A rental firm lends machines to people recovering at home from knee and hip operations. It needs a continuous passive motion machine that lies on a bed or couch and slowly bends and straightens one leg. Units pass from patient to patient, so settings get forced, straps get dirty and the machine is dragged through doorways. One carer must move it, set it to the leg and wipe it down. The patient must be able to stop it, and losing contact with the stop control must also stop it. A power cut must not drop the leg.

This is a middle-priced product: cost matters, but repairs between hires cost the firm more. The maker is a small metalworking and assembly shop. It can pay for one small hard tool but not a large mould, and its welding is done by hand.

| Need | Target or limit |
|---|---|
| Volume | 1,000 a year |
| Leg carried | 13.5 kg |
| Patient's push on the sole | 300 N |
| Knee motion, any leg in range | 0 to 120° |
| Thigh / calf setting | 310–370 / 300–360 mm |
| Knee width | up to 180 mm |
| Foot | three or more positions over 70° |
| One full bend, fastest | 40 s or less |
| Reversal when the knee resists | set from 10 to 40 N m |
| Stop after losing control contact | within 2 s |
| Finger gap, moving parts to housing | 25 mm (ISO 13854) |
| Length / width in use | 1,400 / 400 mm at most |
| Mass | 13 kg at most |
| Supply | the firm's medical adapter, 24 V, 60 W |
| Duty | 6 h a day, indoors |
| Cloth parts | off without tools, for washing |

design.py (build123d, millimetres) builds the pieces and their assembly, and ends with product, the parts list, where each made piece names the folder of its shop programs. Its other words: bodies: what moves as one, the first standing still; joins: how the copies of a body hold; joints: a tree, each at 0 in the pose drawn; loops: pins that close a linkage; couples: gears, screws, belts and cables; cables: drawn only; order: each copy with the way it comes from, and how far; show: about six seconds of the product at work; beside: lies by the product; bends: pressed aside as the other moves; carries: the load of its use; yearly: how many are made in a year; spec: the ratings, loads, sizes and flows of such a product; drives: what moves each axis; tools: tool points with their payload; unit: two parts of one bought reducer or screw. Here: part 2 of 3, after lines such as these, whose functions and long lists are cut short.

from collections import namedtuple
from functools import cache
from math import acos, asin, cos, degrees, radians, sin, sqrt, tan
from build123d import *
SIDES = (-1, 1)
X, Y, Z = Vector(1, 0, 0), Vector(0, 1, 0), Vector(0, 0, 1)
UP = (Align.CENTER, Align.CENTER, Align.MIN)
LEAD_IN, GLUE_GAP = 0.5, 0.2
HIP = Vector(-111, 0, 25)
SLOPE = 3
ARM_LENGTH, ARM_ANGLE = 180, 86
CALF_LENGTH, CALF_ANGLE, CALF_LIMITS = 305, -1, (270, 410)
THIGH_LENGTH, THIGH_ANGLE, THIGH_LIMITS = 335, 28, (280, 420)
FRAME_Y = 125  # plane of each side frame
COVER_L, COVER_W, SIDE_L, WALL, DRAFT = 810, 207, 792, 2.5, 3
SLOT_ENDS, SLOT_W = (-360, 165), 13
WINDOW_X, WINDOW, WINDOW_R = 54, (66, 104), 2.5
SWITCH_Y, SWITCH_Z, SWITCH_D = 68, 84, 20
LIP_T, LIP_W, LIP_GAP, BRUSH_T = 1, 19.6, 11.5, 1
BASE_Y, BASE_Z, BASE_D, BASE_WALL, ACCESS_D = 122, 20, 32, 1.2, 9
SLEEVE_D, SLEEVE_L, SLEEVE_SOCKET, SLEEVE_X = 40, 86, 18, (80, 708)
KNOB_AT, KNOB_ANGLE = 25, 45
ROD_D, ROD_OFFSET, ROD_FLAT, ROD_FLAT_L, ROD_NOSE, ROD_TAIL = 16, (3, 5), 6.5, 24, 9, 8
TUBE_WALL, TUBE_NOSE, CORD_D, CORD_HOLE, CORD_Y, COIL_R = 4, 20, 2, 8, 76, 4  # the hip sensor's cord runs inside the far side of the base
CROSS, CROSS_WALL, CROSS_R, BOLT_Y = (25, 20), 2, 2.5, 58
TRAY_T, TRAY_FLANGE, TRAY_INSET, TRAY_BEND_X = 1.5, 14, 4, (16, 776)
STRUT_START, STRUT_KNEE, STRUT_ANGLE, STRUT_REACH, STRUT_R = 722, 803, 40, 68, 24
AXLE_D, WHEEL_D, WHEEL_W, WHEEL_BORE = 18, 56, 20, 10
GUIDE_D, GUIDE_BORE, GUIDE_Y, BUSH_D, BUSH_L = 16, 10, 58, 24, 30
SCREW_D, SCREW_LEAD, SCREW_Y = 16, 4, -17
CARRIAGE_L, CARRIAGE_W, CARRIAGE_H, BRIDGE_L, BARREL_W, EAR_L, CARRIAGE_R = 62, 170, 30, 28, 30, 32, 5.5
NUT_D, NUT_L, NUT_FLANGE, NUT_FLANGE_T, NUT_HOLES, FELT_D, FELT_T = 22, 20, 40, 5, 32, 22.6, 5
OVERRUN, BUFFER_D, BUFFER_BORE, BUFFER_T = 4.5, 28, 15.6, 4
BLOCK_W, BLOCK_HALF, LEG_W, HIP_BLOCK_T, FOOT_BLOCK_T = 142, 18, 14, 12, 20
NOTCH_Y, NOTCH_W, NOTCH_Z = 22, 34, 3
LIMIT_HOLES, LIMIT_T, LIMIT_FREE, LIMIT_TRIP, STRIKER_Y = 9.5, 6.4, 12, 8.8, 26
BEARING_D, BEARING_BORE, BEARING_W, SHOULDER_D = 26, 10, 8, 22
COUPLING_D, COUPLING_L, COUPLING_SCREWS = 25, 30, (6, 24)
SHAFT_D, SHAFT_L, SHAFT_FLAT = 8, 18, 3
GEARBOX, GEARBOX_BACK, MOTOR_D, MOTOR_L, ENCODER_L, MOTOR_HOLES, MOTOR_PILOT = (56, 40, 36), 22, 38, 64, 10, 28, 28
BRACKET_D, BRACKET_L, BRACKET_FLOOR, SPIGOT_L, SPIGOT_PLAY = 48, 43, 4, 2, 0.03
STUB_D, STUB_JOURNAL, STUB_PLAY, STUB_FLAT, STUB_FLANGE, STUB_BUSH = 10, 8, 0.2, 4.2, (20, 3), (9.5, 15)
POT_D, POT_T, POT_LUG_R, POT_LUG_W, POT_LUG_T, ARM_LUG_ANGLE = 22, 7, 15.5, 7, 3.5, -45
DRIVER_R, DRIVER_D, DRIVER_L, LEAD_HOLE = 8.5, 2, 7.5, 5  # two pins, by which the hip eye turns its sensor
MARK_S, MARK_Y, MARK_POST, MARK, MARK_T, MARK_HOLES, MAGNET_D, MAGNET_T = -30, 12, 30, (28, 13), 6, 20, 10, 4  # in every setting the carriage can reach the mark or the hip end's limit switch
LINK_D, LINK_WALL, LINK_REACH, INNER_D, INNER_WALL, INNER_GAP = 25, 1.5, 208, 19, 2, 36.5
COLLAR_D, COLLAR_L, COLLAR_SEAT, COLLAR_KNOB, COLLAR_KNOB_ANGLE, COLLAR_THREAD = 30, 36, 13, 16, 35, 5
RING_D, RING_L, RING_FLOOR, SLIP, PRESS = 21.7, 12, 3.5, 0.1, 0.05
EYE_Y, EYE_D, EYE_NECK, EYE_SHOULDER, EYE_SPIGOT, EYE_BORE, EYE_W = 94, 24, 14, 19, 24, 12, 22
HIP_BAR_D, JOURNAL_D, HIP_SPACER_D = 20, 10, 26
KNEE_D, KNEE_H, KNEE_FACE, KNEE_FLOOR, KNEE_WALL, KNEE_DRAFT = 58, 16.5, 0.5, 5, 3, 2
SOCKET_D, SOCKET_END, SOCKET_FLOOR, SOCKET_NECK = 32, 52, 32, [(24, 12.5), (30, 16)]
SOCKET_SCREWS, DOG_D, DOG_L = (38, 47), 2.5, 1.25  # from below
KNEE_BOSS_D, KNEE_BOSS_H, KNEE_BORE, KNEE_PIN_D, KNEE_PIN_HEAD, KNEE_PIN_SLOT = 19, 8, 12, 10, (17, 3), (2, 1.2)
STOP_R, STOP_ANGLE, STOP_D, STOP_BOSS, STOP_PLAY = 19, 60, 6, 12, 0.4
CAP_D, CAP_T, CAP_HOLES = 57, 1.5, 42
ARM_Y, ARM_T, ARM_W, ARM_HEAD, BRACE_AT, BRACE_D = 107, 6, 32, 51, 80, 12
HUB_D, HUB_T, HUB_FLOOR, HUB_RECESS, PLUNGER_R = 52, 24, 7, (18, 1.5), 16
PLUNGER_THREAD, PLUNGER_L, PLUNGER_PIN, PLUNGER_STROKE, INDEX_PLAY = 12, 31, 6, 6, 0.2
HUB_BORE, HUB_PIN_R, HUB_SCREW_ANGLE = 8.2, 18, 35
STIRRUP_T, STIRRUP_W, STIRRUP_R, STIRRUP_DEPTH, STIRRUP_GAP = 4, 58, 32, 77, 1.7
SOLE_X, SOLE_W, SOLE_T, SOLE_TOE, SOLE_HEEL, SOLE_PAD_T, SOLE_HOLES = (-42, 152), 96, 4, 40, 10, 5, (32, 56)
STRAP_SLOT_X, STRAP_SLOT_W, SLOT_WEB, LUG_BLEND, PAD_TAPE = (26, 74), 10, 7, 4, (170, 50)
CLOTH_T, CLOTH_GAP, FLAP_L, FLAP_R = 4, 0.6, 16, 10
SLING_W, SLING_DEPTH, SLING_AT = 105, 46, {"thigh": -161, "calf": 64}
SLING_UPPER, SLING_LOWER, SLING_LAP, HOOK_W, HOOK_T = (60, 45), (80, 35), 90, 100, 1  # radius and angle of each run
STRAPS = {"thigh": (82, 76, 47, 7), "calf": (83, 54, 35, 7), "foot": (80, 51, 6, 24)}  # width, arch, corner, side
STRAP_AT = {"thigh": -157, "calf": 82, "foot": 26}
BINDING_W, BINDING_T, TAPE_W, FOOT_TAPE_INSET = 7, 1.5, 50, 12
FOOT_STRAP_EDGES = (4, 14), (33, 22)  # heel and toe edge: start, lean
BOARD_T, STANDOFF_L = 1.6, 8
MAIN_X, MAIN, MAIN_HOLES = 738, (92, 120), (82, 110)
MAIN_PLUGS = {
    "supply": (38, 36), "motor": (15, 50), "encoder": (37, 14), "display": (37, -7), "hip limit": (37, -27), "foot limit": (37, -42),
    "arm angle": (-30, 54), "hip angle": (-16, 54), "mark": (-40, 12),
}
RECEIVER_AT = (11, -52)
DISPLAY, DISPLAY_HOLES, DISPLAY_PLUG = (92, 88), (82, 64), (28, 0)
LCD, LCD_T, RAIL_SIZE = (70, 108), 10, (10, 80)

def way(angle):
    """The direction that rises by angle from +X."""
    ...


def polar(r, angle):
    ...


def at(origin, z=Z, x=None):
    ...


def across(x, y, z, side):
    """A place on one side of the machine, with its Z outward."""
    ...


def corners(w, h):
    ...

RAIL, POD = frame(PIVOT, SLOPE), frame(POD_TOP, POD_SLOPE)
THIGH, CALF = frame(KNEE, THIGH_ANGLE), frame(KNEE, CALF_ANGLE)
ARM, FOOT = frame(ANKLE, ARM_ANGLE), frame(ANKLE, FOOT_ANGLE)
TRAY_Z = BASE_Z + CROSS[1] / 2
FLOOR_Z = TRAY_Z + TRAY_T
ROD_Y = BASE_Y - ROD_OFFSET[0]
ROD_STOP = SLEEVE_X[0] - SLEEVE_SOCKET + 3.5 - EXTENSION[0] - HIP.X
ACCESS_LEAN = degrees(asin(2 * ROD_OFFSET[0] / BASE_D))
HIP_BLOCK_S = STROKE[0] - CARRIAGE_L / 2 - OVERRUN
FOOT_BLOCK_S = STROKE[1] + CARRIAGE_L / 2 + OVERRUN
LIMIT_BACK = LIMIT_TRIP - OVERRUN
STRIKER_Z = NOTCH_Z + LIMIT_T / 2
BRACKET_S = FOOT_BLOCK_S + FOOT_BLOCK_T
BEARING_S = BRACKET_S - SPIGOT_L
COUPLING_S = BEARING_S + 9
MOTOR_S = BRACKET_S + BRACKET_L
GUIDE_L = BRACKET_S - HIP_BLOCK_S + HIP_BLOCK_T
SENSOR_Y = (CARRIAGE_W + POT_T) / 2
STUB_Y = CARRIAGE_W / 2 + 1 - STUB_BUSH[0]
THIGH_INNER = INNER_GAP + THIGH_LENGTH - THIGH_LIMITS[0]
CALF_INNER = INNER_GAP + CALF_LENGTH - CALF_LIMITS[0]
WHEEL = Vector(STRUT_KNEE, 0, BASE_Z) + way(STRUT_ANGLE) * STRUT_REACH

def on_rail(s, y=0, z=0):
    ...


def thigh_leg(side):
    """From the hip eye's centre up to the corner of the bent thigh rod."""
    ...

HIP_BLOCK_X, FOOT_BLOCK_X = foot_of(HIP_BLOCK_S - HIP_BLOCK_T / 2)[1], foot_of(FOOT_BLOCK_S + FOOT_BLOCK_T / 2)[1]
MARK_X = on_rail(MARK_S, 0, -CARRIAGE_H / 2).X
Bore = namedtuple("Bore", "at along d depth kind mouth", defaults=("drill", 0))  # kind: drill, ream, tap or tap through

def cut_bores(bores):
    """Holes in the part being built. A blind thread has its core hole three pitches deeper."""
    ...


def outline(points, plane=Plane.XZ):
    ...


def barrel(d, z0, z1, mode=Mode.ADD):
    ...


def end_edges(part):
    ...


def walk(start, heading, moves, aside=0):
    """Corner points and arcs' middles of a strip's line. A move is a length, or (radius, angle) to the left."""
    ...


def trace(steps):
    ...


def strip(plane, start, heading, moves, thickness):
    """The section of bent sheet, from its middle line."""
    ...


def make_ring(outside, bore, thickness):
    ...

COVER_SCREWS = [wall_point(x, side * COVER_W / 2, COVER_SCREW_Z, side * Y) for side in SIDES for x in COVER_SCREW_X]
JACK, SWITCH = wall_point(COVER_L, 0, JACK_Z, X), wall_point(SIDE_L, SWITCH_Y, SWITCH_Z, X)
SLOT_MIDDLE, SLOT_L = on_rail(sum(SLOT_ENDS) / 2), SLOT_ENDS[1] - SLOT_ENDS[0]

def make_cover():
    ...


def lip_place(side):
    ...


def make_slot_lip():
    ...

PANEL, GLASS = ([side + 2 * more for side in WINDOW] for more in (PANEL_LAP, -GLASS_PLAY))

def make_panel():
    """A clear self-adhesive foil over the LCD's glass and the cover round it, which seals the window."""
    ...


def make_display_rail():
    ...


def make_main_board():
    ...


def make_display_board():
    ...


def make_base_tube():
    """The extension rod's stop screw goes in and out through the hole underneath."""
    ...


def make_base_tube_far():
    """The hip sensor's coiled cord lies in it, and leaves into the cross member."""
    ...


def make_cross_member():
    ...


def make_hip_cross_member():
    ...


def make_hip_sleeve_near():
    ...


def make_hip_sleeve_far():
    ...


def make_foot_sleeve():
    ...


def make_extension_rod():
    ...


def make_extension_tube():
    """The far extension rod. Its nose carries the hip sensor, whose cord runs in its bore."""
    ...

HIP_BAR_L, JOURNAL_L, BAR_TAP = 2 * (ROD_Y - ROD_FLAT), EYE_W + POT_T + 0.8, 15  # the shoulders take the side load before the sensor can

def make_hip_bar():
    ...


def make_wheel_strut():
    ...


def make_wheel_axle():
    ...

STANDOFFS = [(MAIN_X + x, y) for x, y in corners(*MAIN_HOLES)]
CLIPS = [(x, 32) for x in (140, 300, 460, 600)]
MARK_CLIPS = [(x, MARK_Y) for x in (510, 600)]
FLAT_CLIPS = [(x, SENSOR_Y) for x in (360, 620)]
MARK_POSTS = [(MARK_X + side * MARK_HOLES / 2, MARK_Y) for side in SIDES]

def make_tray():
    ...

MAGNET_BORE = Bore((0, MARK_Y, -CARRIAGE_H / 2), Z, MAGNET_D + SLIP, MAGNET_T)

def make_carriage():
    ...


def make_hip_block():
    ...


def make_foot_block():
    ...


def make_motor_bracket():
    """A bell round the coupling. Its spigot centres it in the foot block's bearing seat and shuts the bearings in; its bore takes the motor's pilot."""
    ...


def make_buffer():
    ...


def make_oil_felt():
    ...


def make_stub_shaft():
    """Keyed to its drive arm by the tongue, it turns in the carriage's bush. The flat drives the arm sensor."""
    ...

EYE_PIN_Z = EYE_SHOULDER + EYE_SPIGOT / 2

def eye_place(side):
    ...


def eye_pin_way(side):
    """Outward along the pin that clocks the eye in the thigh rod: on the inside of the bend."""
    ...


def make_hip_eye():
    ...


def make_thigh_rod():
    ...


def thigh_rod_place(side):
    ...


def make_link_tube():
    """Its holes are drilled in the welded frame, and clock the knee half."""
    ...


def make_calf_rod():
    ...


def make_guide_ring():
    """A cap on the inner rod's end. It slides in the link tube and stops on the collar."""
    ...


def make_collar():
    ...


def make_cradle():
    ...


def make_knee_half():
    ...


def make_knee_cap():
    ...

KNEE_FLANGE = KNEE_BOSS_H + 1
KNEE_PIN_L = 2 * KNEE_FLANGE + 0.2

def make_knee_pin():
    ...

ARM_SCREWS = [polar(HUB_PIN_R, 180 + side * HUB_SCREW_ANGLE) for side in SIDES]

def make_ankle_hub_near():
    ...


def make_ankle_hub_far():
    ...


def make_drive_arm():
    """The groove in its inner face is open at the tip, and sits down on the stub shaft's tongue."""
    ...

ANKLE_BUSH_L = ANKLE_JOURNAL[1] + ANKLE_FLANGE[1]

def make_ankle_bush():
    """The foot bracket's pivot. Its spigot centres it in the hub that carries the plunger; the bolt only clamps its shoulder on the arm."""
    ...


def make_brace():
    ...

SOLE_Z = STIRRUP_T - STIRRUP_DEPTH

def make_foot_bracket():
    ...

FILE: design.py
LUG_X, LUG_Y, LUG_R = (STRAP_SLOT_X[0] - SLOT_WEB, STRAP_SLOT_X[1] + SLOT_WEB), SOLE_W / 2 + STRAP_SLOT_W + SLOT_WEB, STRAP_SLOT_W / 2 + SLOT_WEB


def sole():
    with BuildSketch() as shape:
        with Locations((sum(SOLE_X) / 2, 0)):
            Rectangle(SOLE_X[1] - SOLE_X[0], SOLE_W)
        fillet(shape.vertices().group_by(Axis.X)[-1], SOLE_TOE)
        fillet(shape.vertices().group_by(Axis.X)[0], SOLE_HEEL)
    return shape.sketch


def slotted_sole():
    """The foot strap is threaded through a slot on each side."""
    with BuildSketch() as shape:
        add(sole())
        with Locations((sum(LUG_X) / 2, 0)):
            RectangleRounded(LUG_X[1] - LUG_X[0], 2 * LUG_Y, LUG_R)
        fillet([v for v in shape.vertices() if abs(abs(v.Y) - SOLE_W / 2) < 0.1 and LUG_X[0] - 1 < v.X < LUG_X[1] + 1], LUG_BLEND)
        with Locations(*[(sum(STRAP_SLOT_X) / 2, side * (LUG_Y - LUG_R)) for side in SIDES]):
            SlotOverall(STRAP_SLOT_X[1] - STRAP_SLOT_X[0], STRAP_SLOT_W, mode=Mode.SUBTRACT)
    return shape.sketch


SOLE_BORES = [Bore((x, y, 0), Z, 4, SOLE_T, "tap through") for x, y in corners(*SOLE_HOLES)]


def make_foot_plate():
    with BuildPart() as plate:
        extrude(slotted_sole(), SOLE_T)
        cut_bores(SOLE_BORES)
    return plate.part


def make_foot_pad():
    """The loop tape under it clings to the hook tape on the plate; it peels off for washing."""
    with BuildPart() as pad:
        extrude(sole(), SOLE_PAD_T)
    return pad.part


# ---------------------------------------------------------------- cuffs


SLING_ENDS = {-1: SLING_DEPTH + CLOTH_T + CLOTH_GAP, 1: SLING_DEPTH + 2 * CLOTH_T + CLOTH_GAP + HOOK_T}


def sling_moves(side):
    """From the level middle: up over a link tube, round it, and back underneath, where the two ends lap."""
    wrap, up, down = (LINK_D + CLOTH_T) / 2 - 0.3, radians(SLING_UPPER[1]), radians(SLING_LOWER[1])
    rise = (SLING_DEPTH + wrap * cos(up) - SLING_UPPER[0] * (1 - cos(up))) / sin(up)
    fall = (SLING_ENDS[side] - wrap * cos(down) - SLING_LOWER[0] * (1 - cos(down))) / sin(down)
    half_flat = FRAME_Y - (wrap + SLING_UPPER[0]) * sin(up) - rise * cos(up)
    level = FRAME_Y + (wrap - SLING_LOWER[0]) * sin(down) - fall * cos(down)
    return half_flat, [SLING_UPPER, rise, (wrap, SLING_LOWER[1] - SLING_UPPER[1] - 180), fall, (SLING_LOWER[0], -SLING_LOWER[1]), level + SLING_LAP / 2]


def make_sling():
    """A belt round both link tubes. Its lap of hook and loop is pulled in shear only: 90 cm2 hold 600 N, and a leg that presses with 300 N asks 210."""
    (half_flat, near), (_, far) = map(sling_moves, SIDES)
    with BuildPart() as sling:
        extrude(strip(Plane.YZ, (SLING_LAP / 2, -SLING_ENDS[-1]), 180, [*near[::-1], 2 * half_flat, *far], CLOTH_T), SLING_W, dir=X)
    return sling.part


def strap_moves(limb):
    """From the top down the near side, under the limb, and over the top again onto its own first turn."""
    _, arch, corner, side = STRAPS[limb]
    lap = CLOTH_T + CLOTH_GAP
    start = (CLOTH_T + 1, CLOTH_T / 2 + corner + side + arch)
    return start, 180, [CLOTH_T + 1, (arch, 90), side, (corner, 90), 2 * (arch - corner) + lap, (corner, 90), side, (arch + lap, 180), FLAP_L]


def flap_corners(strap, limb):
    end = walk(*strap_moves(limb))[-1][-1]
    return [edge for edge in strap.edges() if abs(edge.center().Y - end.X) + abs(edge.center().Z - end.Y) < 0.1]


def make_strap(limb):
    with BuildPart() as strap:
        extrude(strip(Plane.YZ, *strap_moves(limb), CLOTH_T), STRAPS[limb][0], dir=X)
        fillet(flap_corners(strap, limb), FLAP_R)
    return strap.part


def make_thigh_strap():
    return make_strap("thigh")


def make_calf_strap():
    return make_strap("calf")


def binding_moves(limb):
    """The tapes that are sewn along a strap's edges and middle, from the far side over the top to the flap."""
    _, arch, _, side = STRAPS[limb]
    return [side, (arch + CLOTH_GAP + 1.5 * CLOTH_T + BINDING_T / 2, 180), FLAP_L - FLAP_R]


def make_binding(limb, width=BINDING_W):
    with BuildPart() as binding:
        extrude(strip(Plane.YZ, (0, 0), 0, binding_moves(limb), BINDING_T), width, dir=X)
    return binding.part


def make_thigh_binding():
    return make_binding("thigh")


def make_calf_binding():
    return make_binding("calf")


def make_thigh_tape():
    return make_binding("thigh", TAPE_W)


def make_calf_tape():
    return make_binding("calf", TAPE_W)


def binding_start(limb):
    return binding_moves(limb)[1][0], CLOTH_T / 2 + STRAPS[limb][2]


def binding_places(limb):
    """Both bindings, then the tape between them."""
    width = STRAPS[limb][0]
    return [Pos(x, *binding_start(limb)) * Rot(90, 0, 0) for x in (0, width - BINDING_W, (width - TAPE_W) / 2)]


def foot_edge(k, z, inset=0):
    """Where the foot strap's heel (0) or toe edge (1) lies at height z."""
    start, lean = FOOT_STRAP_EDGES[k]
    return start + z * tan(radians(lean)) + (-inset if k else inset)


def leaning_band(start, heading, moves, thickness, inset=0):
    """It leans toward the toes and widens over the instep."""
    with BuildLine(Plane.YZ) as inner:
        trace(walk(start, heading, moves, thickness / 2))
    heel, toe = ([(foot_edge(k, z, inset), z) for z in (0, 100)] for k in (0, 1))
    side_view = Solid.extrude(outline(heel + toe[::-1], Plane.XZ.offset(100)).face(), Y * 200)
    lining = Shell((Shell.extrude(Wire(inner.line.edges()), X * STRAPS["foot"][0]) & side_view).faces())
    outward = lining.faces().sort_by(Axis.Y)[-1].normal_at().Y
    return Solid.thicken(lining, thickness if outward > 0 else -thickness)


def make_foot_strap():
    band = leaning_band(*strap_moves("foot"), CLOTH_T)
    with BuildPart() as strap:
        add(band)
        fillet(flap_corners(strap, "foot"), FLAP_R)
    return strap.part


def make_foot_tape():
    band = leaning_band(binding_start("foot"), 90, binding_moves("foot"), BINDING_T, FOOT_TAPE_INSET)
    with BuildPart() as tape:
        add(band)
    return tape.part


# ---------------------------------------------------------------- bought parts

HEADS = {
    "ISO7045": {2: (4, 1.6), 3: (5.6, 2.4), 4: (8, 3.1), 5: (9.5, 3.7), 6: (12, 4.6), 2.9: (5.5, 2.4)},
    "ISO7380": {4: (7.6, 2.2), 5: (9.5, 2.75), 6: (10.5, 3.3), 8: (14, 4.4)},
    "ISO4762": {4: (7, 4), 5: (8.5, 5)},
}


def socket(across_flats, top, depth):
    with BuildSketch(Plane.XY.offset(top)) as key:
        RegularPolygon(across_flats / 2, 6, major_radius=False)
    extrude(key.sketch, -depth, mode=Mode.SUBTRACT)


def make_screw(standard, d, length):
    wide, high = HEADS[standard][d]
    with BuildPart() as screw:
        barrel(wide, 0, high)
        fillet(screw.edges().sort_by(Axis.Z)[-1], {"ISO7045": 0.55, "ISO7380": 0.85, "ISO4762": 0.1}[standard] * high)
        barrel(d, -length, 0)
        chamfer(screw.edges().sort_by(Axis.Z)[0], 0.1 * d)
        if standard == "ISO7045":
            with Locations((0, 0, high)):
                Box(0.55 * wide, 0.12 * wide, 1.2 * high, mode=Mode.SUBTRACT)
                Box(0.12 * wide, 0.55 * wide, 1.2 * high, mode=Mode.SUBTRACT)
        else:
            socket((0.78 if standard == "ISO4762" else 0.62) * d, high, 0.55 * high)
    return screw.part


def make_countersunk_screw():
    with BuildPart() as screw:
        revolve(outline([(0, 0), (5.6, 0), (2.5, -3.1), (2.5, -15.5), (2, -16), (0, -16)]), Axis.Z)
        socket(3, 0, 2)
    return screw.part


def make_set_screw():
    with BuildPart() as screw:
        barrel(5, -10, 0)
        chamfer(screw.edges().sort_by(Axis.Z)[0], 0.6)
        socket(2.5, 0, 2)
    return screw.part


def make_dog_screw():
    """The shoulder behind its dog is at the origin."""
    with BuildPart() as screw:
        barrel(4, 0, 5 - DOG_L)
        barrel(DOG_D, -DOG_L, 0)
        socket(2, 5 - DOG_L, 1.5)
    return screw.part


def make_spring_pin(d, length):
    """As it sits in its hole; it is 0.5 larger when free."""
    with BuildPart() as pin:
        barrel(d + 0.04, 0, length)
        chamfer(end_edges(pin), 0.4)
        barrel(0.6 * d, 0, length, Mode.SUBTRACT)
        Box(d, 0.3, length, align=(Align.MIN, Align.CENTER, Align.MIN), mode=Mode.SUBTRACT)
    return pin.part


def make_nut(d, across_flats, high, crown=0):
    with BuildPart() as nut:
        with BuildSketch():
            RegularPolygon(across_flats / 2, 6, major_radius=False)
        extrude(amount=high)
        if crown:
            barrel(0.93 * across_flats, high, crown)
        barrel(d, 0, high + crown, Mode.SUBTRACT)
    return nut.part


def make_stepped(bore, *steps):
    """A turned part from (diameter, from, to) steps."""
    with BuildPart() as part:
        for step in steps:
            barrel(*step)
        if bore:
            barrel(bore, min(step[1] for step in steps), max(step[2] for step in steps), Mode.SUBTRACT)
    return part.part


def make_star_nut():
    """Two spring washers on a threaded core."""
    with BuildPart() as nut:
        for z in (0, 8.2):
            with BuildSketch(Plane.XY.offset(z)):
                Circle(INNER_D / 2 - INNER_WALL + 0.02)
                with PolarLocations(7, 6):
                    Rectangle(5, 1.5, mode=Mode.SUBTRACT)
            extrude(amount=0.8)
        barrel(8, 0, 9)
        barrel(5, 0, 9, Mode.SUBTRACT)
    return nut.part


def make_flanged_bush(bore, length, flange, thick=1):
    return make_stepped(bore, (flange, 0, thick), (bore + 2, thick - length, 0))


def make_star_knob(d, thread, stud, hub, high):
    """The stud's tip is at the origin."""
    with BuildPart() as knob:
        with BuildSketch(Plane.XY.offset(stud + hub)) as star:
            Circle(d / 2)
            with PolarLocations(0.62 * d, 6):
                Circle(0.21 * d, mode=Mode.SUBTRACT)
            fillet(star.vertices(), 0.06 * d)
        extrude(amount=high)
        fillet(knob.edges().group_by(Axis.Z)[-1], 0.05 * d)
        top, dome = stud + hub + high, 0.31 * d
        with BuildSketch(Plane.XZ):
            with BuildLine():
                TangentArc((0, top + 0.3 * dome), (dome, top), tangent=(1, 0))
                Polyline((dome, top), (0, top), (0, top + 0.3 * dome))
            make_face()
        revolve(axis=Axis.Z)
        barrel(2 * thread, stud, stud + hub)
        barrel(thread, 0, stud)
    return knob.part


def make_fluted_knob(d, thread, stud, hub, high):
    """The stud's tip is at the origin."""
    top = stud + hub + high
    with BuildPart() as knob:
        barrel(d, stud + hub, top)
        chamfer(end_edges(knob), LEAD_IN)
        with Locations((0, 0, stud + hub)):
            with PolarLocations(0.52 * d, 12):
                Cylinder(0.08 * d, high, align=UP, mode=Mode.SUBTRACT)
        barrel(0.75 * d, top, top + 1)
        barrel(0.6 * d, top + 0.4, top + 1, Mode.SUBTRACT)
        barrel(2 * thread, stud, stud + hub)
        barrel(thread, 0, stud)
    return knob.part


def make_wheel():
    with BuildPart() as wheel:
        barrel(WHEEL_D, 0, WHEEL_W)
        fillet(end_edges(wheel), 5)
        for z in (0, WHEEL_W - 2):
            with BuildSketch(Plane.XY.offset(z)):
                Circle(WHEEL_D / 2 - 10)
                Circle(10, mode=Mode.SUBTRACT)
            extrude(amount=2, mode=Mode.SUBTRACT)
        barrel(WHEEL_BORE + 0.2, 0, WHEEL_W, Mode.SUBTRACT)
    return wheel.part


def make_plunger():
    with BuildPart() as body:
        with BuildSketch():
            RegularPolygon(6.5, 6, major_radius=False)
        extrude(amount=6)
        barrel(PLUNGER_THREAD, -PLUNGER_L, 0)
        barrel(PLUNGER_PIN + 0.05, -PLUNGER_L, 6, Mode.SUBTRACT)
    return body.part


def make_plunger_pin():
    with BuildPart() as pin:
        barrel(PLUNGER_PIN, -PLUNGER_L - PLUNGER_STROKE, 6)
        chamfer(pin.edges().sort_by(Axis.Z)[0], LEAD_IN)
        barrel(8, 6, 12)
        with Locations(*[at((0, side * 0.7, 21), Y) for side in SIDES]):
            Torus(12, 0.9)  # the two turns of the pull ring
    return pin.part


def make_lead_screw():
    hip, foot = HIP_BLOCK_S - 2, BEARING_S - 2 * BEARING_W
    with BuildPart() as screw:
        barrel(BEARING_BORE, hip - BEARING_W - 1, BEARING_S + 7)
        barrel(13, hip, foot)
        barrel(SCREW_D, hip + 3, FOOT_BLOCK_S - 1)
        barrel(SHAFT_D, BEARING_S, COUPLING_S + 13)
        chamfer(end_edges(screw), LEAD_IN)
        shaft_flat(COUPLING_S + 1)
    return screw.part


def shaft_flat(start):
    with Locations((0, SHAFT_FLAT + 1, start)):
        Box(SHAFT_D, 2, 13, align=UP, mode=Mode.SUBTRACT)


def make_motor_shaft():
    with BuildPart() as shaft:
        barrel(SHAFT_D, -SHAFT_L, 19.9)
        shaft_flat(-SHAFT_L)
    return shaft.part


def make_lead_nut():
    with BuildPart() as nut:
        with BuildSketch():
            Circle(NUT_FLANGE / 2)
            Rectangle(NUT_FLANGE, CARRIAGE_H, mode=Mode.INTERSECT)
            with GridLocations(NUT_HOLES, 0, 2, 1):
                Circle(2.25, mode=Mode.SUBTRACT)
        extrude(amount=NUT_FLANGE_T)
        barrel(NUT_D, -NUT_L, 0)
        barrel(SCREW_D + 0.1, -NUT_L, NUT_FLANGE_T, Mode.SUBTRACT)
    return nut.part


def make_coupling():
    with BuildPart() as coupling:
        barrel(COUPLING_D, 0, COUPLING_L)
        chamfer(end_edges(coupling), 1)
        with Locations((0, 0, COUPLING_L / 2)):
            with PolarLocations(COUPLING_D / 2, 4):
                Box(2, 3, 8, mode=Mode.SUBTRACT)
        cut_bores([Bore((0, 0, z), Y, 5, COUPLING_D) for z in COUPLING_SCREWS])
        barrel(SHAFT_D, 0, COUPLING_L, Mode.SUBTRACT)
    return coupling.part


MOTOR_BORES = [Bore((x, y, 0), Z, 4, 8) for x, y in corners(MOTOR_HOLES, MOTOR_HOLES)]
MOTOR_END = GEARBOX[0] - GEARBOX_BACK + MOTOR_L + ENCODER_L


def make_gearmotor():
    """Worm gearbox with its output along -Z; the motor and its encoder lie along +X."""
    with BuildPart() as motor:
        with BuildSketch():
            with Locations((GEARBOX[0] / 2 - GEARBOX_BACK, 0)):
                RectangleRounded(*GEARBOX[:2], 5)
        extrude(amount=GEARBOX[2])
        barrel(MOTOR_PILOT - SPIGOT_PLAY, -SPIGOT_L, 0)
        with Locations(at((GEARBOX[0] - GEARBOX_BACK - 1, 0, MOTOR_D / 2 + 1), X)):
            Cylinder(MOTOR_D / 2, MOTOR_L + 1, align=UP)
            Cylinder(MOTOR_D / 2 - 3, MOTOR_L + 1 + ENCODER_L, align=UP)
        barrel(SHAFT_D + 0.1, -SPIGOT_L, 20, Mode.SUBTRACT)
        cut_bores(MOTOR_BORES)
    return motor.part


def make_limit_switch():
    """Its holes run along Z, its lever lies on the +Y side."""
    with BuildPart() as switch:
        with BuildSketch():
            with Locations((0, 2.1)):
                Rectangle(20, 10)
            with Locations((-2.5, 7.4)):
                Rectangle(2, 1.2)
            with Locations((-8, -4.5), (0, -4.5), (8, -4.5)):
                Rectangle(0.8, 3.6)
            with GridLocations(LIMIT_HOLES, 0, 2, 1):
                Circle(1.2, mode=Mode.SUBTRACT)
        extrude(amount=LIMIT_T)
    return switch.part


def make_switch_lever():
    with BuildPart() as lever:
        extrude(outline([(-9, 7.1), (-8, 7.1), (5.5, LIMIT_FREE - 0.3), (5.5, LIMIT_FREE), (-8, 7.45), (-9, 7.45)], Plane.XY.offset(1.4)), 3.6, dir=Z)
    return lever.part


def make_box(size, high, radius=1):
    with BuildPart() as box:
        with BuildSketch():
            RectangleRounded(*size, radius)
        extrude(amount=high)
    return box.part


def make_lcd():
    with BuildPart() as lcd:
        add([make_box(LCD, LCD_T), make_box(GLASS, -WALL, WINDOW_R)])
    return lcd.part


def pot_case():
    """A ring potentiometer's case, in the part being built. Its back lies on Z = 0, its lug points along +X."""
    with BuildSketch() as lug:
        with Locations((POT_LUG_R / 2, 0)):
            SlotCenterToCenter(POT_LUG_R, POT_LUG_W)
    extrude(lug.sketch, POT_LUG_T)
    barrel(POT_D, 0, POT_T)


def make_angle_sensor():
    with BuildPart() as case:
        pot_case()
        barrel(STUB_BUSH[1] + 0.5, 0, POT_T - 1, Mode.SUBTRACT)
        cut_bores([Bore((0, 0, POT_T), -Z, STUB_D + 0.5, 1, mouth=STUB_D + 1.5), Bore((POT_LUG_R, 0, 0), Z, 3.2, POT_LUG_T)])
    return case.part


def make_angle_rotor():
    """Its D-bore is sprung onto the stub shaft's flat."""
    with BuildSketch() as bore:
        Circle(STUB_D / 2)
        with Locations((STUB_FLAT + 1, 0)):
            Rectangle(2, STUB_D, mode=Mode.SUBTRACT)
    with BuildPart() as rotor:
        barrel(STUB_BUSH[1] + 0.4, 1.1, POT_T - 1.1)
        extrude(bore.sketch, POT_T, mode=Mode.SUBTRACT)
    return rotor.part


def make_hip_sensor():
    with BuildPart() as case:
        pot_case()
        barrel(2 * DRIVER_R + DRIVER_D + 0.6, POT_LUG_T, POT_T, Mode.SUBTRACT)
        cut_bores([Bore((0, 0, 0), Z, JOURNAL_D, POT_T, mouth=JOURNAL_D + 1), Bore((POT_LUG_R, 0, 0), Z, 3, POT_LUG_T)])
    return case.part


def make_hip_rotor():
    with BuildPart() as rotor:
        add(make_stepped(JOURNAL_D + SLIP, (2 * DRIVER_R + DRIVER_D + 0.5, POT_LUG_T + SLIP, POT_T)))
        with Locations(*[(0, side * DRIVER_R, POT_T) for side in SIDES]):
            Cylinder(DRIVER_D / 2, DRIVER_L, align=UP)
        chamfer(rotor.edges().group_by(Axis.Z)[-1], 0.3)
    return rotor.part


def make_mark_switch():
    with BuildPart() as switch:
        add(make_box(MARK, MARK_T, 2))
        cut_bores([Bore((side * MARK_HOLES / 2, 0, 0), Z, 3.2, MARK_T) for side in SIDES])
    return switch.part


def make_grommet():
    with BuildPart() as grommet:
        barrel(CORD_HOLE + 3, 0, 2)
        barrel(CORD_HOLE, -TRAY_T, 0)
        with Locations((0, 0, -TRAY_T - 3)):
            Cone(CORD_HOLE / 2 - 0.3, CORD_HOLE / 2 + 0.4, 3, align=UP)
        barrel(CORD_D, -TRAY_T - 3, 2, Mode.SUBTRACT)
    return grommet.part


def make_receiver():
    with BuildPart() as receiver:
        add(make_box((30, 5), 16))
        with Locations((-12, 0, 16)):
            Cylinder(2.25, 30, align=UP)  # its coiled aerial
    return receiver.part


def make_slot_brush():
    """Two rows of bristles meet behind the slot; they stand parted round the stub shaft."""
    with BuildPart() as brush:
        with BuildSketch(Plane.XY.offset(LIP_T)):
            SlotCenterToCenter(SLOT_L, LIP_W)
            Rectangle(SLOT_L + STUB_D, 0.6, mode=Mode.SUBTRACT)
            with Locations((-sum(SLOT_ENDS) / 2, 0)):
                Circle(LIP_GAP / 2, mode=Mode.SUBTRACT)
        extrude(amount=BRUSH_T)
    return brush.part


def make_cable_clip():
    with BuildPart() as clip:
        add(make_box((14, 14), 7))
        with Locations(at((0, 0, 3.5), X)):
            Cylinder(1.7, 14, mode=Mode.SUBTRACT)
    return clip.part


def make_flat_clip():
    with BuildPart() as clip:
        add(make_box((14, 14), 4))
        with Locations((0, 0, 2)):
            Box(14, 9, 1.5, mode=Mode.SUBTRACT)
    return clip.part


def make_plug():
    with BuildPart() as plug:
        barrel(5.5, -9, 0)
        barrel(12, 0, 9)
        barrel(7, 9, 26)
        for k in range(5):
            barrel(12 - 0.7 * k, 10.5 + 3.2 * k, 12.5 + 3.2 * k)
    return plug.part


def make_jack():
    with BuildPart() as jack:
        add(make_stepped(0, (10, 0, 2), (8, -8, 0), (6.5, -13, -8)))
        barrel(5.5, -7.5, 2, Mode.SUBTRACT)
    return jack.part


def make_power_switch():
    with BuildPart() as switch:
        add(make_stepped(0, (SWITCH_D + 3, 0, 2), (SWITCH_D - 4, 2, 5), (SWITCH_D, -15, 0)))
        with Locations((-3.5, 0, -18), (3.5, 0, -18)):
            Box(0.8, 4.8, 6)
        with Locations(*[(side * SWITCH_D / 2, 0, -WALL - 1.55) for side in SIDES]):
            Box(1.2, 4, 3)
    return switch.part


ADAPTER, ADAPTER_AT = (52, 118, 33), Vector(965, -10, 0)
HANDSET, HANDSET_AT, HANDSET_KEYS = (100, 40, 15), Vector(850, -235, 0), (20, 2)


def make_adapter():
    with BuildPart() as adapter:
        add(make_box(ADAPTER[:2], ADAPTER[2], 6))
        fillet(adapter.edges().group_by(Axis.Z)[-1], 3)
    return adapter.part


def arched(length, width, corner):
    with BuildSketch() as shape:
        Circle(length / 2)
        Rectangle(length + 2, width, mode=Mode.INTERSECT)
        fillet([v for v in shape.vertices() if abs(v.Y) > 1], corner)
    return shape.sketch


def make_handset():
    with BuildPart() as handset:
        extrude(arched(*HANDSET[:2], 7), HANDSET[2])
        fillet(handset.edges().group_by(Axis.Z)[-1], 3)
        extrude(Plane.XY.offset(HANDSET[2]) * arched(HANDSET[0] - 20, HANDSET[1] - 11, 5), -0.6, mode=Mode.SUBTRACT)
        with BuildSketch(Plane.XY.offset(HANDSET[2])):
            with Locations((34, 0)):
                SlotOverall(7, 4, rotation=90)  # the lamp's window
        extrude(amount=-1.6, mode=Mode.SUBTRACT)
        with Locations((34, 0, HANDSET[2] - 1.6)):
            Cylinder(1.5, 1, align=UP)
        cut_bores([Bore((HANDSET[0] / 2, 12, 7), -X, 4, 12)])
    return handset.part


if __name__ == "__main__":
    rail, thigh, calf, arm, foot, pod = (plane.location for plane in (RAIL, THIGH, CALF, ARM, FOOT, POD))
    along = lambda s, y=0, z=0, sense=1: rail * at((s, y, z), sense * X, Y)
    links = [(thigh, -1), (calf, 1)]
    tubes = [(link * Pos(0, side * FRAME_Y, 0), sense, side) for link, sense in links for side in SIDES]
    collars = [tube * at((sense * (LINK_REACH - COLLAR_L), 0, 0), sense * X, (0, side * sin(radians(COLLAR_KNOB_ANGLE)), -cos(radians(COLLAR_KNOB_ANGLE)))) for tube, sense, side in tubes]
    knees = [tube * at((0, 0, 0), -sense * Y, sense * X) for tube, sense, side in tubes]
    knob_way = lambda side: Vector(0, side * cos(radians(KNOB_ANGLE)), sin(radians(KNOB_ANGLE)))
    hip_sleeves = [at((SLEEVE_X[0], side * BASE_Y, BASE_Z), -X, Z) for side in SIDES]
    foot_sleeves = [at((SLEEVE_X[1], side * BASE_Y, BASE_Z), X, Z if side < 0 else Y) for side in SIDES]
    clamped_rods = [(Vector(x, side * y, z), knob_way(side)) for x, y, z in ((SLEEVE_X[0] - KNOB_AT, ROD_Y, HIP.Z), (SLEEVE_X[1] + KNOB_AT, BASE_Y, BASE_Z)) for side in SIDES]
    wheel_at = lambda out, side: across(WHEEL.X, BASE_Y + ROD_FLAT + out, WHEEL.Z, side)
    bearings = [along(s, SCREW_Y) for s in (HIP_BLOCK_S - 2 - BEARING_W, BEARING_S - 2 * BEARING_W, BEARING_S - BEARING_W)]
    limit_lines = [(HIP_BLOCK_S - LIMIT_BACK, -1), (FOOT_BLOCK_S + LIMIT_BACK, 1)]
    limits = [rail * at((s, NOTCH_Y, STRIKER_Z - sense * LIMIT_T / 2), sense * Z, Y) for s, sense in limit_lines]
    motor, arm_sensor = along(MOTOR_S, SCREW_Y), rail * at(Y * CARRIAGE_W / 2, Y, way(ARM_LUG_ANGLE))
    hip_sensor, hip_rotor = (at(HIP + Y * HIP_BAR_L / 2, -Y, toward) for toward in (-X, Vector(-thigh_leg(1).X, 0, -thigh_leg(1).Z)))
    base_tubes = [at((SLEEVE_X[0] - SLEEVE_SOCKET, side * BASE_Y, BASE_Z), X, (0, *polar(1, -90 - side * ACCESS_LEAN))) for side in SIDES]
    grommets = [Pos(FOOT_BLOCK_X, CORD_Y, FLOOR_Z), at(HIP + Vector(ROD_STOP + ROD_TAIL, ROD_Y, 0), X)]
    rod_ends = [tube * at((-THIGH_INNER if sense < 0 else CALF_INNER, 0, 0), sense * X) for tube, sense, side in tubes]
    slings = [link * Pos(SLING_AT[limb], 0, 0) for link, limb in ((thigh, "thigh"), (calf, "calf"))]
    main = Pos(MAIN_X, 0, TRAY_Z + STANDOFF_L)
    display = pod * at((WINDOW_X, 0, -WALL - LCD_T), -Z, X)
    jack, handset = at(*JACK), Pos(HANDSET_AT) * Rot(0, 0, 20)
    straps = {limb: link * Pos(STRAP_AT[limb], -2, CLOTH_T / 2 - SLING_DEPTH) for link, limb in ((thigh, "thigh"), (calf, "calf"))}
    foot_strap = foot * Pos(STRAP_AT["foot"], -2, SOLE_Z - CLOTH_T)
    hub_y, hub_face = ARM_Y + ARM_T, ARM_Y + ARM_T + HUB_T

    foot_sleeve, flat_clip, grommet, mark_post = make_foot_sleeve(), make_flat_clip(), make_grommet(), make_ring(4.2, 3, MARK_POST)
    base_knob, link_knob = make_star_knob(38, 8, 16, 9, 11), make_fluted_knob(20, COLLAR_THREAD, 10, 2, 7)
    strut, wheel, wheel_sleeve = make_wheel_strut(), make_wheel(), make_ring(WHEEL_BORE, 6.2, WHEEL_W + 0.5)
    wheel_washer, wheel_bolt = make_ring(18, 6.4, 1.6), make_screw("ISO7380", 6, 50)
    clinch, standoff, clip = make_stepped(4, (7.9, 0, 2), (5.4, -0.9, 0)), make_ring(4.2, 3, STANDOFF_L), make_cable_clip()
    frame_bolt, striker, striker_nut = make_screw("ISO4762", 5, 12), make_screw("ISO4762", 4, 20), make_nut(4, 7, 3.2)

    m5_washer, m4_washer, m4_screw = make_ring(10, 5.3, 1), make_ring(9, 4.3, 0.8), make_screw("ISO7380", 4, 8)
    guide, linear_bush, buffer = make_ring(GUIDE_D, GUIDE_BORE, GUIDE_L), make_ring(BUSH_D, GUIDE_D + 0.02, BUSH_L), make_buffer()
    inner_ring, outer_ring = make_ring(15.1, BEARING_BORE, BEARING_W), make_ring(BEARING_D, 15.7, BEARING_W)
    set_screw, nut_screw, limit_switch, limit_screw = make_set_screw(), make_screw("ISO4762", 4, 12), make_limit_switch(), make_screw("ISO7045", 2, 12)
    m3_screw, cover_screw, tapping_screw = make_screw("ISO7045", 3, 8), make_screw("ISO7045", 4, 8), make_screw("ISO7045", 2.9, 9.5)
    lip, brush, display_rail, switch_lever = make_slot_lip(), make_slot_brush(), make_display_rail(), make_switch_lever()
    stub, stub_washer, stub_screw, arm_bush = make_stub_shaft(), make_ring(16, 6.4, 2), make_screw("ISO7045", 6, 16), make_flanged_bush(STUB_JOURNAL, *STUB_BUSH)
    rod_screw, ankle_stop, hip_screw = make_screw("ISO4762", 4, 6), make_spring_pin(4, 20), make_screw("ISO7380", 6, 25)
    eye, hip_bush, thigh_rod, guide_ring = make_hip_eye(), make_ring(EYE_BORE, JOURNAL_D, EYE_W), make_thigh_rod(), make_guide_ring()
    link_tube, collar, cradle, sling = make_link_tube(), make_collar(), make_cradle(), make_sling()
    knee_half, knee_cap, knee_pin, knee_bush = make_knee_half(), make_knee_cap(), make_knee_pin(), make_flanged_bush(KNEE_PIN_D, 7, 18)
    thrust_washer, knee_washer, knee_screw, hub_pin = make_ring(18, KNEE_PIN_D + 0.2, 2 * KNEE_FACE), make_ring(15, 5.3, 1.2), make_screw("ISO7380", 5, 10), make_spring_pin(4, 8)
    calf_rod, drive_arm, arm_screw, brace_screw = make_calf_rod(), make_drive_arm(), make_countersunk_screw(), make_screw("ISO7045", 5, 16)
    ankle_bolt, ankle_bush, ankle_washer, ankle_nut = make_screw("ISO7380", 8, 50), make_ankle_bush(), make_ring(16, 8.4, 1.6), make_nut(8, 13, 6.8, 9.2)
    knee_stop, thigh_binding, calf_binding = make_spring_pin(STOP_D, 20), make_thigh_binding(), make_calf_binding()
    plunger, plunger_pin, motor_screw, key = make_plunger(), make_plunger_pin(), make_screw("ISO4762", 4, 70), make_stepped(0, (13, 0, 2))
    star_nut, dog_screw, sensor_screw = make_star_nut(), make_dog_screw(), make_screw("ISO7045", 3, 12)
    hook_tape, eye_pin = make_box((HOOK_W, SLING_LAP), HOOK_T), make_spring_pin(4, 6)

    assembly = Compound(children=[
        base_tubes[0] * make_base_tube(),  # Base tube-1
        base_tubes[1] * make_base_tube_far(),  # Base tube far-1
        Pos(HIP_BLOCK_X, 0, BASE_Z) * make_hip_cross_member(),  # Hip cross member-1
        Pos(FOOT_BLOCK_X, 0, BASE_Z) * make_cross_member(),  # Cross member-1
        hip_sleeves[0] * make_hip_sleeve_near(),  # Hip sleeve near-1
        hip_sleeves[1] * make_hip_sleeve_far(),  # Hip sleeve far-1
        *[place * foot_sleeve for place in foot_sleeves],  # Foot sleeve
        *[at(centre + out * ROD_D / 2, out) * base_knob for centre, out in clamped_rods],  # Base knob
        *[Pos(STRUT_START, side * BASE_Y, BASE_Z) * strut for side in SIDES],  # Wheel strut
        at(WHEEL, Y) * make_wheel_axle(),  # Wheel axle-1
        *[wheel_at(1.6, side) * wheel_sleeve for side in SIDES],  # Wheel sleeve
        *[wheel_at(1.85, side) * wheel for side in SIDES],  # Wheel
        *[wheel_at(out, side) * wheel_washer for out in (0, WHEEL_W + 2.1) for side in SIDES],  # Wheel washer
        *[wheel_at(WHEEL_W + 3.7, side) * wheel_bolt for side in SIDES],  # Wheel bolt
        Location() * make_tray(),  # Tray-1
        *[at(p - n * (WALL + 0.1 + TRAY_T), -n) * clinch for p, n in COVER_SCREWS],  # Clinch nut
        *[Pos(x, y, TRAY_Z) * standoff for x, y in STANDOFFS],  # Standoff
        *[Pos(x, y, FLOOR_Z) * clip for x, y in CLIPS + MARK_CLIPS],  # Cable clip
        *[Pos(x, y, FLOOR_Z) * flat_clip for x, y in FLAT_CLIPS],  # Flat clip
        *[place * grommet for place in grommets],  # Grommet
        *[Pos(x, y, TRAY_Z) * mark_post for x, y in MARK_POSTS],  # Mark post
        Pos(MARK_X, MARK_Y, TRAY_Z + MARK_POST) * make_mark_switch(),  # Mark switch-1
        *[Pos(x, y, TRAY_Z + MARK_POST + MARK_T) * sensor_screw for x, y in MARK_POSTS],  # Mark screw
        *[at((x, side * BOLT_Y, TRAY_Z - CROSS_WALL - 1), -Z) * frame_bolt for x in (HIP_BLOCK_X, FOOT_BLOCK_X) for side in SIDES],  # Frame bolt
        *[Pos(x, side * BOLT_Y, TRAY_Z - CROSS_WALL - 1) * m5_washer for x in (HIP_BLOCK_X, FOOT_BLOCK_X) for side in SIDES],  # Frame washer
        along(HIP_BLOCK_S - HIP_BLOCK_T) * make_hip_block(),  # Hip block-1
        along(FOOT_BLOCK_S) * make_foot_block(),  # Foot block-1
        *[along(HIP_BLOCK_S - HIP_BLOCK_T, side * GUIDE_Y) * guide for side in SIDES],  # Guide rod
        *[rail * Pos(s, side * GUIDE_Y, GUIDE_D / 2 + 10) * set_screw for s in (HIP_BLOCK_S - HIP_BLOCK_T / 2, FOOT_BLOCK_S + FOOT_BLOCK_T / 2) for side in SIDES],  # Set screw
        *[along(s, side * GUIDE_Y) * buffer for s in (HIP_BLOCK_S, FOOT_BLOCK_S - BUFFER_T) for side in SIDES],  # Buffer
        *[place * outer_ring for place in bearings],  # Bearing outer
        *[place * inner_ring for place in bearings],  # Bearing inner
        along(0, SCREW_Y) * make_lead_screw(),  # Lead screw-1
        along(BEARING_S, SCREW_Y) * make_stepped(BEARING_BORE, (13.5, 0, 1), (18, 1, 4)),  # Lock nut-1
        along(COUPLING_S, SCREW_Y) * make_coupling(),  # Coupling-1
        motor * make_gearmotor(),  # Gearmotor-1
        motor * make_motor_shaft(),  # Motor shaft-1
        *[rail * Pos(COUPLING_S + s, SCREW_Y, SHAFT_FLAT + 10) * set_screw for s in COUPLING_SCREWS],  # Coupling screw
        along(BRACKET_S, SCREW_Y) * make_motor_bracket(),  # Motor bracket-1
        *[along(FOOT_BLOCK_S, SCREW_Y + y, z, -1) * motor_screw for y, z in corners(MOTOR_HOLES, MOTOR_HOLES)],  # Motor screw
        *[place * limit_switch for place in limits],  # Limit switch
        *[place * switch_lever for place in limits],  # Switch lever
        *[rail * Pos(s, NOTCH_Y + side * LIMIT_HOLES / 2, NOTCH_Z + LIMIT_T) * limit_screw for s, _ in limit_lines for side in SIDES],  # Switch screw
        rail * make_carriage(),  # Carriage-1
        *[along(sense * (CARRIAGE_L / 2 - BUSH_L), side * GUIDE_Y, 0, sense) * linear_bush for sense in SIDES for side in SIDES],  # Linear bush
        along(BRIDGE_L / 2, SCREW_Y) * make_lead_nut(),  # Lead nut-1
        *[along(BRIDGE_L / 2 + NUT_FLANGE_T, SCREW_Y + side * NUT_HOLES / 2) * nut_screw for side in SIDES],  # Nut screw
        along(BRIDGE_L / 2 - NUT_L - FELT_T, SCREW_Y) * make_oil_felt(),  # Oil felt-1
        *[along(sense * (CARRIAGE_L / 2 - HEADS["ISO4762"][4][1]), STRIKER_Y, STRIKER_Z, sense) * striker for sense in SIDES],  # Striker
        *[along(sense * BRIDGE_L / 2, STRIKER_Y, STRIKER_Z, sense) * striker_nut for sense in SIDES],  # Striker nut
        rail * Pos(MAGNET_BORE.at) * make_stepped(0, (MAGNET_D, 0, MAGNET_T)),  # Mark magnet-1
        *[rail * across(0, CARRIAGE_W / 2, 0, side) * arm_bush for side in SIDES],  # Arm bush
        arm_sensor * make_angle_sensor(),  # Angle sensor-1
        arm * across(-ARM_LENGTH, CARRIAGE_W / 2, 0, 1) * make_angle_rotor(),  # Angle rotor-1
        arm_sensor * Pos(POT_LUG_R, 0, POT_LUG_T) * make_screw("ISO7045", 3, 10),  # Sensor screw-1
        *[arm * across(-ARM_LENGTH, STUB_Y, 0, side) * stub for side in SIDES],  # Stub shaft
        *[arm * across(-ARM_LENGTH, hub_y, 0, side) * stub_washer for side in SIDES],  # Stub washer
        *[arm * across(-ARM_LENGTH, hub_y + 2, 0, side) * stub_screw for side in SIDES],  # Stub screw
        main * make_main_board(),  # Main board-1
        *[main * Pos(x, y, BOARD_T) * m3_screw for x, y in corners(*MAIN_HOLES)],  # Board screw
        main * Pos(*RECEIVER_AT, BOARD_T) * make_receiver(),  # Receiver-1
        Location() * make_cover(),  # Cover-1
        *[at(p, n) * m4_washer for p, n in COVER_SCREWS],  # Cover washer
        *[at(p + n * 0.8, n) * cover_screw for p, n in COVER_SCREWS],  # Cover screw
        *[lip_place(side) * lip for side in SIDES],  # Slot lip
        *[lip_place(side) * brush for side in SIDES],  # Slot brush
        pod * Pos(WINDOW_X, 0, 0) * make_panel(),  # Panel-1
        display * Pos(0, 0, -LCD_T) * make_lcd(),  # LCD-1
        *[display * Pos(side * DISPLAY_HOLES[0] / 2, 0, -LCD_T) * display_rail for side in SIDES],  # Display rail
        display * make_display_board(),  # Display board-1
        *[display * Pos(x, y, BOARD_T) * tapping_screw for x, y in corners(*DISPLAY_HOLES)],  # Display screw
        jack * make_jack(),  # Jack-1
        jack * at((0, 0, -WALL - 0.2), -Z) * make_nut(8, 10, 2),  # Jack nut-1
        jack * Pos(0, 0, 2) * make_plug(),  # Plug-1
        at(*SWITCH, Y) * make_power_switch(),  # Power switch-1
        Pos(ADAPTER_AT) * make_adapter(),  # Adapter-1
        handset * make_handset(),  # Handset-1
        *[handset * Pos(x, 0, HANDSET[2] - 0.6) * key for x in HANDSET_KEYS],  # Handset key
        handset * at((HANDSET[0] / 2, 12, 7), X) * make_stepped(0, (4, -12, 10), (2.5, 10, 28), (5, 28, 31)),  # Handset aerial-1
        Pos(HIP - Y * ROD_Y) * make_extension_rod(),  # Extension rod-1
        Pos(HIP + Y * ROD_Y) * make_extension_tube(),  # Extension tube-1
        *[at((HIP.X + ROD_STOP, side * ROD_Y, HIP.Z - ROD_D / 2), -Z) * rod_screw for side in SIDES],  # Rod screw
        at(HIP, Y) * make_hip_bar(),  # Hip bar-1
        *[across(HIP.X, ROD_Y + ROD_FLAT, HIP.Z, side) * hip_screw for side in SIDES],  # Hip screw
        at(HIP - Y * HIP_BAR_L / 2, Y) * make_ring(HIP_SPACER_D, JOURNAL_D + 0.2, POT_T),  # Hip spacer-1
        hip_sensor * make_hip_sensor(),  # Hip sensor-1
        hip_rotor * make_hip_rotor(),  # Hip rotor-1
        across(HIP.X - POT_LUG_R, ROD_Y + ROD_FLAT, HIP.Z, 1) * make_screw("ISO7045", 3, 16),  # Lug screw-1
        *[eye_place(side) * eye for side in SIDES],  # Hip eye
        *[across(HIP.X, EYE_Y - EYE_W / 2, HIP.Z, side) * hip_bush for side in SIDES],  # Hip bush
        *[thigh_rod_place(side) * thigh_rod for side in SIDES],  # Thigh rod
        *[at((eye_place(side) * Pos(0, 0, EYE_PIN_Z)).position + eye_pin_way(side) * INNER_D / 2, -eye_pin_way(side)) * eye_pin for side in SIDES],  # Eye pin
        *[place * star_nut for place in rod_ends],  # Star nut
        *[place * guide_ring for place in rod_ends],  # Guide ring
        *[place * at((0, 0, -RING_FLOOR), -Z) * arm_screw for place in rod_ends],  # Ring screw
        *[tube * at((sense * SOCKET_FLOOR, 0, 0), sense * X, -Z) * link_tube for tube, sense, side in tubes],  # Link tube
        *[place * collar for place in collars],  # Collar
        *[place * at((INNER_D / 2, 0, COLLAR_L - COLLAR_KNOB), X) * link_knob for place in collars],  # Link knob
        *[link * Pos(sense * (LINK_REACH - COLLAR_L / 2), 0, 0) * cradle for link, sense in links],  # Cradle
        *[place * knee_half for place in knees],  # Knee half
        *[place * at((x, -LINK_D / 2, 0), -Y) * dog_screw for place in knees for x in SOCKET_SCREWS],  # Socket screw
        *[place * Pos(0, 0, KNEE_BOSS_H) * knee_bush for place in knees],  # Knee bush
        *[place * Pos(0, 0, KNEE_H) * knee_cap for place in knees],  # Knee cap
        *[place * Pos(side * CAP_HOLES / 2, 0, KNEE_H + CAP_T) * m3_screw for place in knees for side in SIDES],  # Cap screw
        *[place * Pos(*polar(STOP_R, STOP_ANGLE), KNEE_FACE - KNEE_FLOOR) * knee_stop for place in knees],  # Knee stop
        *[place * Pos(0, 0, -KNEE_FACE) * thrust_washer for place in knees[2:]],  # Thrust washer
        *[place * Pos(0, 0, KNEE_FLANGE) * knee_pin for place in knees[2:]],  # Knee pin
        *[place * Pos(0, 0, KNEE_PIN_L - KNEE_FLANGE) * knee_washer for place in knees[:2]],  # Knee washer
        *[place * Pos(0, 0, KNEE_PIN_L - KNEE_FLANGE + 1.2) * knee_screw for place in knees[:2]],  # Knee screw
        *[calf * at((CALF_INNER, side * FRAME_Y, 0), X, -side * Y) * calf_rod for side in SIDES],  # Calf rod
        arm * across(0, hub_y, 0, -1) * make_ankle_hub_near(),  # Ankle hub near-1
        arm * across(0, hub_y, 0, 1) * make_ankle_hub_far(),  # Ankle hub far-1
        *[calf * across(CALF_LENGTH - PLUNGER_R, hub_y, 0, side) * hub_pin for side in SIDES],  # Hub pin
        *[arm * across(0, ARM_Y, 0, side) * drive_arm for side in SIDES],  # Drive arm
        *[arm * across(0, ARM_Y, 0, side) * at((x, y, 0), -Z) * arm_screw for side in SIDES for x, y in ARM_SCREWS],  # Arm screw
        arm * at((-BRACE_AT, 0, 0), Y) * make_brace(),  # Brace-1
        *[arm * across(-BRACE_AT, hub_y, 0, side) * m5_washer for side in SIDES],  # Brace washer
        *[arm * across(-BRACE_AT, hub_y + 1, 0, side) * brace_screw for side in SIDES],  # Brace screw
        *[arm * across(-HUB_PIN_R, hub_y + 9 - 20, 0, side) * ankle_stop for side in SIDES],  # Ankle stop
        *[arm * across(0, hub_face - HUB_RECESS[1], 0, side) * ankle_bolt for side in SIDES],  # Ankle bolt
        *[arm * across(0, ARM_Y, 0, side) * ankle_bush for side in SIDES],  # Ankle bush
        *[arm * across(0, ARM_Y - ANKLE_BUSH_L - 1.6, 0, side) * ankle_washer for side in SIDES],  # Ankle washer
        *[arm * at((0, side * (ARM_Y - ANKLE_BUSH_L - 1.6), 0), -side * Y) * ankle_nut for side in SIDES],  # Ankle nut
        *[arm * across(PLUNGER_R, hub_face, 0, side) * plunger for side in SIDES],  # Plunger
        *[arm * across(PLUNGER_R, hub_face, 0, side) * plunger_pin for side in SIDES],  # Plunger pin
        foot * make_foot_bracket(),  # Foot bracket-1
        foot * Pos(0, 0, SOLE_Z) * make_foot_plate(),  # Foot plate-1
        foot * Pos(sum(SOLE_X) / 2, 0, SOLE_Z + SOLE_T) * make_box(PAD_TAPE, HOOK_T),  # Pad hook tape-1
        foot * Pos(sum(SOLE_X) / 2, 0, SOLE_Z + SOLE_T + HOOK_T) * make_box(PAD_TAPE, HOOK_T),  # Pad loop tape-1
        foot * Pos(0, 0, SOLE_Z + SOLE_T + 2 * HOOK_T) * make_foot_pad(),  # Foot pad-1
        *[foot * at((x, y, -STIRRUP_DEPTH), -Z) * m4_washer for x, y in corners(*SOLE_HOLES)],  # Sole washer
        *[foot * at((x, y, -STIRRUP_DEPTH - 0.8), -Z) * m4_screw for x, y in corners(*SOLE_HOLES)],  # Sole screw
        *[place * sling for place in slings],  # Sling
        *[place * Pos(SLING_W / 2, 0, CLOTH_T / 2 - SLING_ENDS[1]) * hook_tape for place in slings],  # Hook tape
        straps["thigh"] * make_thigh_strap(),  # Thigh strap-1
        straps["calf"] * make_calf_strap(),  # Calf strap-1
        *[straps["thigh"] * place * thigh_binding for place in binding_places("thigh")[:2]],  # Thigh binding
        *[straps["calf"] * place * calf_binding for place in binding_places("calf")[:2]],  # Calf binding
        straps["thigh"] * binding_places("thigh")[2] * make_thigh_tape(),  # Thigh tape-1
        straps["calf"] * binding_places("calf")[2] * make_calf_tape(),  # Calf tape-1
        foot_strap * make_foot_strap(),  # Foot strap-1
        foot_strap * make_foot_tape(),  # Foot tape-1
    ])


# ---------------------------------------------------------------- product


def copies(piece, *numbers):
    return [f"{piece}-{n}" for n in numbers]


def pairs(*pieces):
    return [f"{piece}-{n}" for piece in pieces for n in (1, 2)]


def singles(*pieces):
    return [f"{piece}-1" for piece in pieces]


def every(piece, count):
    return copies(piece, *range(1, count + 1))


def made(material, finish, *pieces, **more):
    return {piece: {"folder": piece.lower().replace(" ", "_"), "material": material, "finish": finish, **more} for piece in pieces}


def bought(name, *pieces, **more):
    return {piece: {"bought": name, **more} for piece in pieces}


def thread(male, d, pitch, start, end):
    return {"male": male, "d": d, "pitch": pitch, "from": list(start), "to": list(end)}


def joined(how, first, second):
    return [[a, b, how] for a, b in zip(first, second, strict=True)]


def put(names, source=None, travel=30, **more):
    names = [names] if isinstance(names, str) else names
    return {"put": names, **({"from": list(source), "travel": travel} if source else {}), **more}


def sideways(piece, travel=30, first=1, sense=1):
    """The near and the far copy, each from its own side; sense -1: from the middle."""
    return [put(f"{piece}-{first + k}", side * sense * Y, travel) for k, side in enumerate(SIDES)]


def group(name, *steps):
    return {"group": name, "steps": list(steps)}


def hinge(name, on, moves, point, axis=Y, **more):
    return {"name": name, "type": "hinge", "on": on, "moves": moves, "at": list(point), "axis": list(axis), **more}


def slide(name, on, moves, point, axis, limits, **more):
    return {"name": name, "type": "slide", "on": on, "moves": moves, "at": list(point), "axis": list(axis), "range": list(limits), **more}


def cable(d, finish, *points, riding=()):
    """riding: the bodies that carry the last points."""
    bodies = (len(points) - len(riding)) * ["frame"] + list(riding)
    return {"d": d, "finish": finish, "through": [[body, list(point), list(heading)] for body, (point, heading) in zip(bodies, points)]}


def coil(start, length, turns):
    steps, spin = 4 * turns, lambda k: Vector(0, *polar(COIL_R, 90 * k))
    return [(start - X * length * k / steps + spin(k), spin(k + 1) * radians(90) - X * length / steps) for k in range(steps + 1)]


def link_copies(first):
    """What a thigh frame (first = 1) or a calf frame (first = 3) has in common with the other."""
    both = [f"{piece}-{n}" for piece in ("Link tube", "Collar", "Link knob", "Knee half", "Knee bush", "Knee stop", "Knee cap") for n in (first, first + 1)]
    fours = [f"{piece}-{n}" for piece in ("Cap screw", "Socket screw") for n in range(2 * first - 1, 2 * first + 3)]
    return both + fours + [f"{piece}-{first // 2 + 1}" for piece in ("Cradle", "Sling", "Hook tape")]


def link_steps(first, link, to_knee, face):
    """The inner rods stand in the welded frame. Their rings go on from its open ends, which the knee halves then close."""
    both = (first, first + 1)
    return [
        put(copies("Guide ring", *both), to_knee, 80),
        put(copies("Ring screw", *both), to_knee, 90),
        put(copies("Knee half", *both), to_knee, 30),
        put(copies("Socket screw", *range(2 * first - 1, 2 * first + 3)), -link.z_dir, 12),
        put(copies("Knee bush", *both) + copies("Knee stop", *both), face, 25),
    ]


def knob_step(n, link, side):
    return put(f"Link knob-{n}", Y * side * sin(radians(COLLAR_KNOB_ANGLE)) - link.z_dir * cos(radians(COLLAR_KNOB_ANGLE)), 15)


def on_main(plug, height=8):
    x, y = MAIN_PLUGS[plug]
    return Vector(MAIN_X + x, y, TRAY_Z + STANDOFF_L + BOARD_T + height)


ALUMINIUM, SHEET, BLACK, ANODISED, CLOTH = "aluminium 6061-T6", "aluminium 5052-H32", "#1d1d20 paint", "#26262a anodised aluminium", "#141416 fabric"
POLYMER = {"material": "acetal (POM)", "finish": "black plastic"}
STEEL = {"material": "steel", "finish": "zinc steel"}
SPRING_STEEL = {"material": "spring steel", "finish": "blackened steel"}
ARM_POT = "hollow-shaft potentiometer 5 k, conductive plastic, 140 degrees, 0.25 %, sprung D-bore 10, with flat lead"
HIP_POT = "hollow-shaft potentiometer 5 k, conductive plastic, 140 degrees, 0.25 %, bore 10, with two driver pins"
HANDSET_UNIT = "two-key 433 MHz handset that repeats its run telegram 3 times a second, with drop switch"
GUIDES, FLEXION = way(SLOPE), THIGH_ANGLE - CALF_ANGLE
MOTOR_TAIL = on_rail(MOTOR_S + MOTOR_D / 2 + 1, SCREW_Y + MOTOR_END - ENCODER_L / 2)
JACK_TAIL, SWITCH_TAIL = JACK[0] - JACK[1] * 13, SWITCH[0] - SWITCH[1] * 21
DISPLAY_TAIL = POD.from_local_coords((WINDOW_X + DISPLAY_PLUG[0], 0, -WALL - LCD_T - BOARD_T - 8))
CLIP_Z, FLAT_Z = FLOOR_Z + 3.5, FLOOR_Z + 2
SENSOR_TAIL, LOOP_X = on_rail(-POT_D / 2, SENSOR_Y), 235
TUBE_TAIL, HIP_TAIL = HIP + Vector(ROD_STOP + ROD_TAIL, ROD_Y, 0), HIP + Vector(DRIVER_R, HIP_BAR_L / 2, 0)
BASE_TUBES = singles("Base tube", "Base tube far")
CLAMPED = {"extension": -80, "thigh slide": 0, "calf slide": 0}

product = {
    "name": "Lower-limb CPM machine",
    "yearly": 1000,
    "pieces": {
        **made("ABS", "#f1f0f6 plastic", "Cover"),
        **made("ABS", "white plastic", "Display rail"),
        **made("PET", "clear", "Panel"),
        **made("rubber", "black rubber", "Slot lip", "Buffer"),
        **made("felt", "grey felt", "Oil felt"),
        **made("FR4", "green", "Main board", "Display board"),
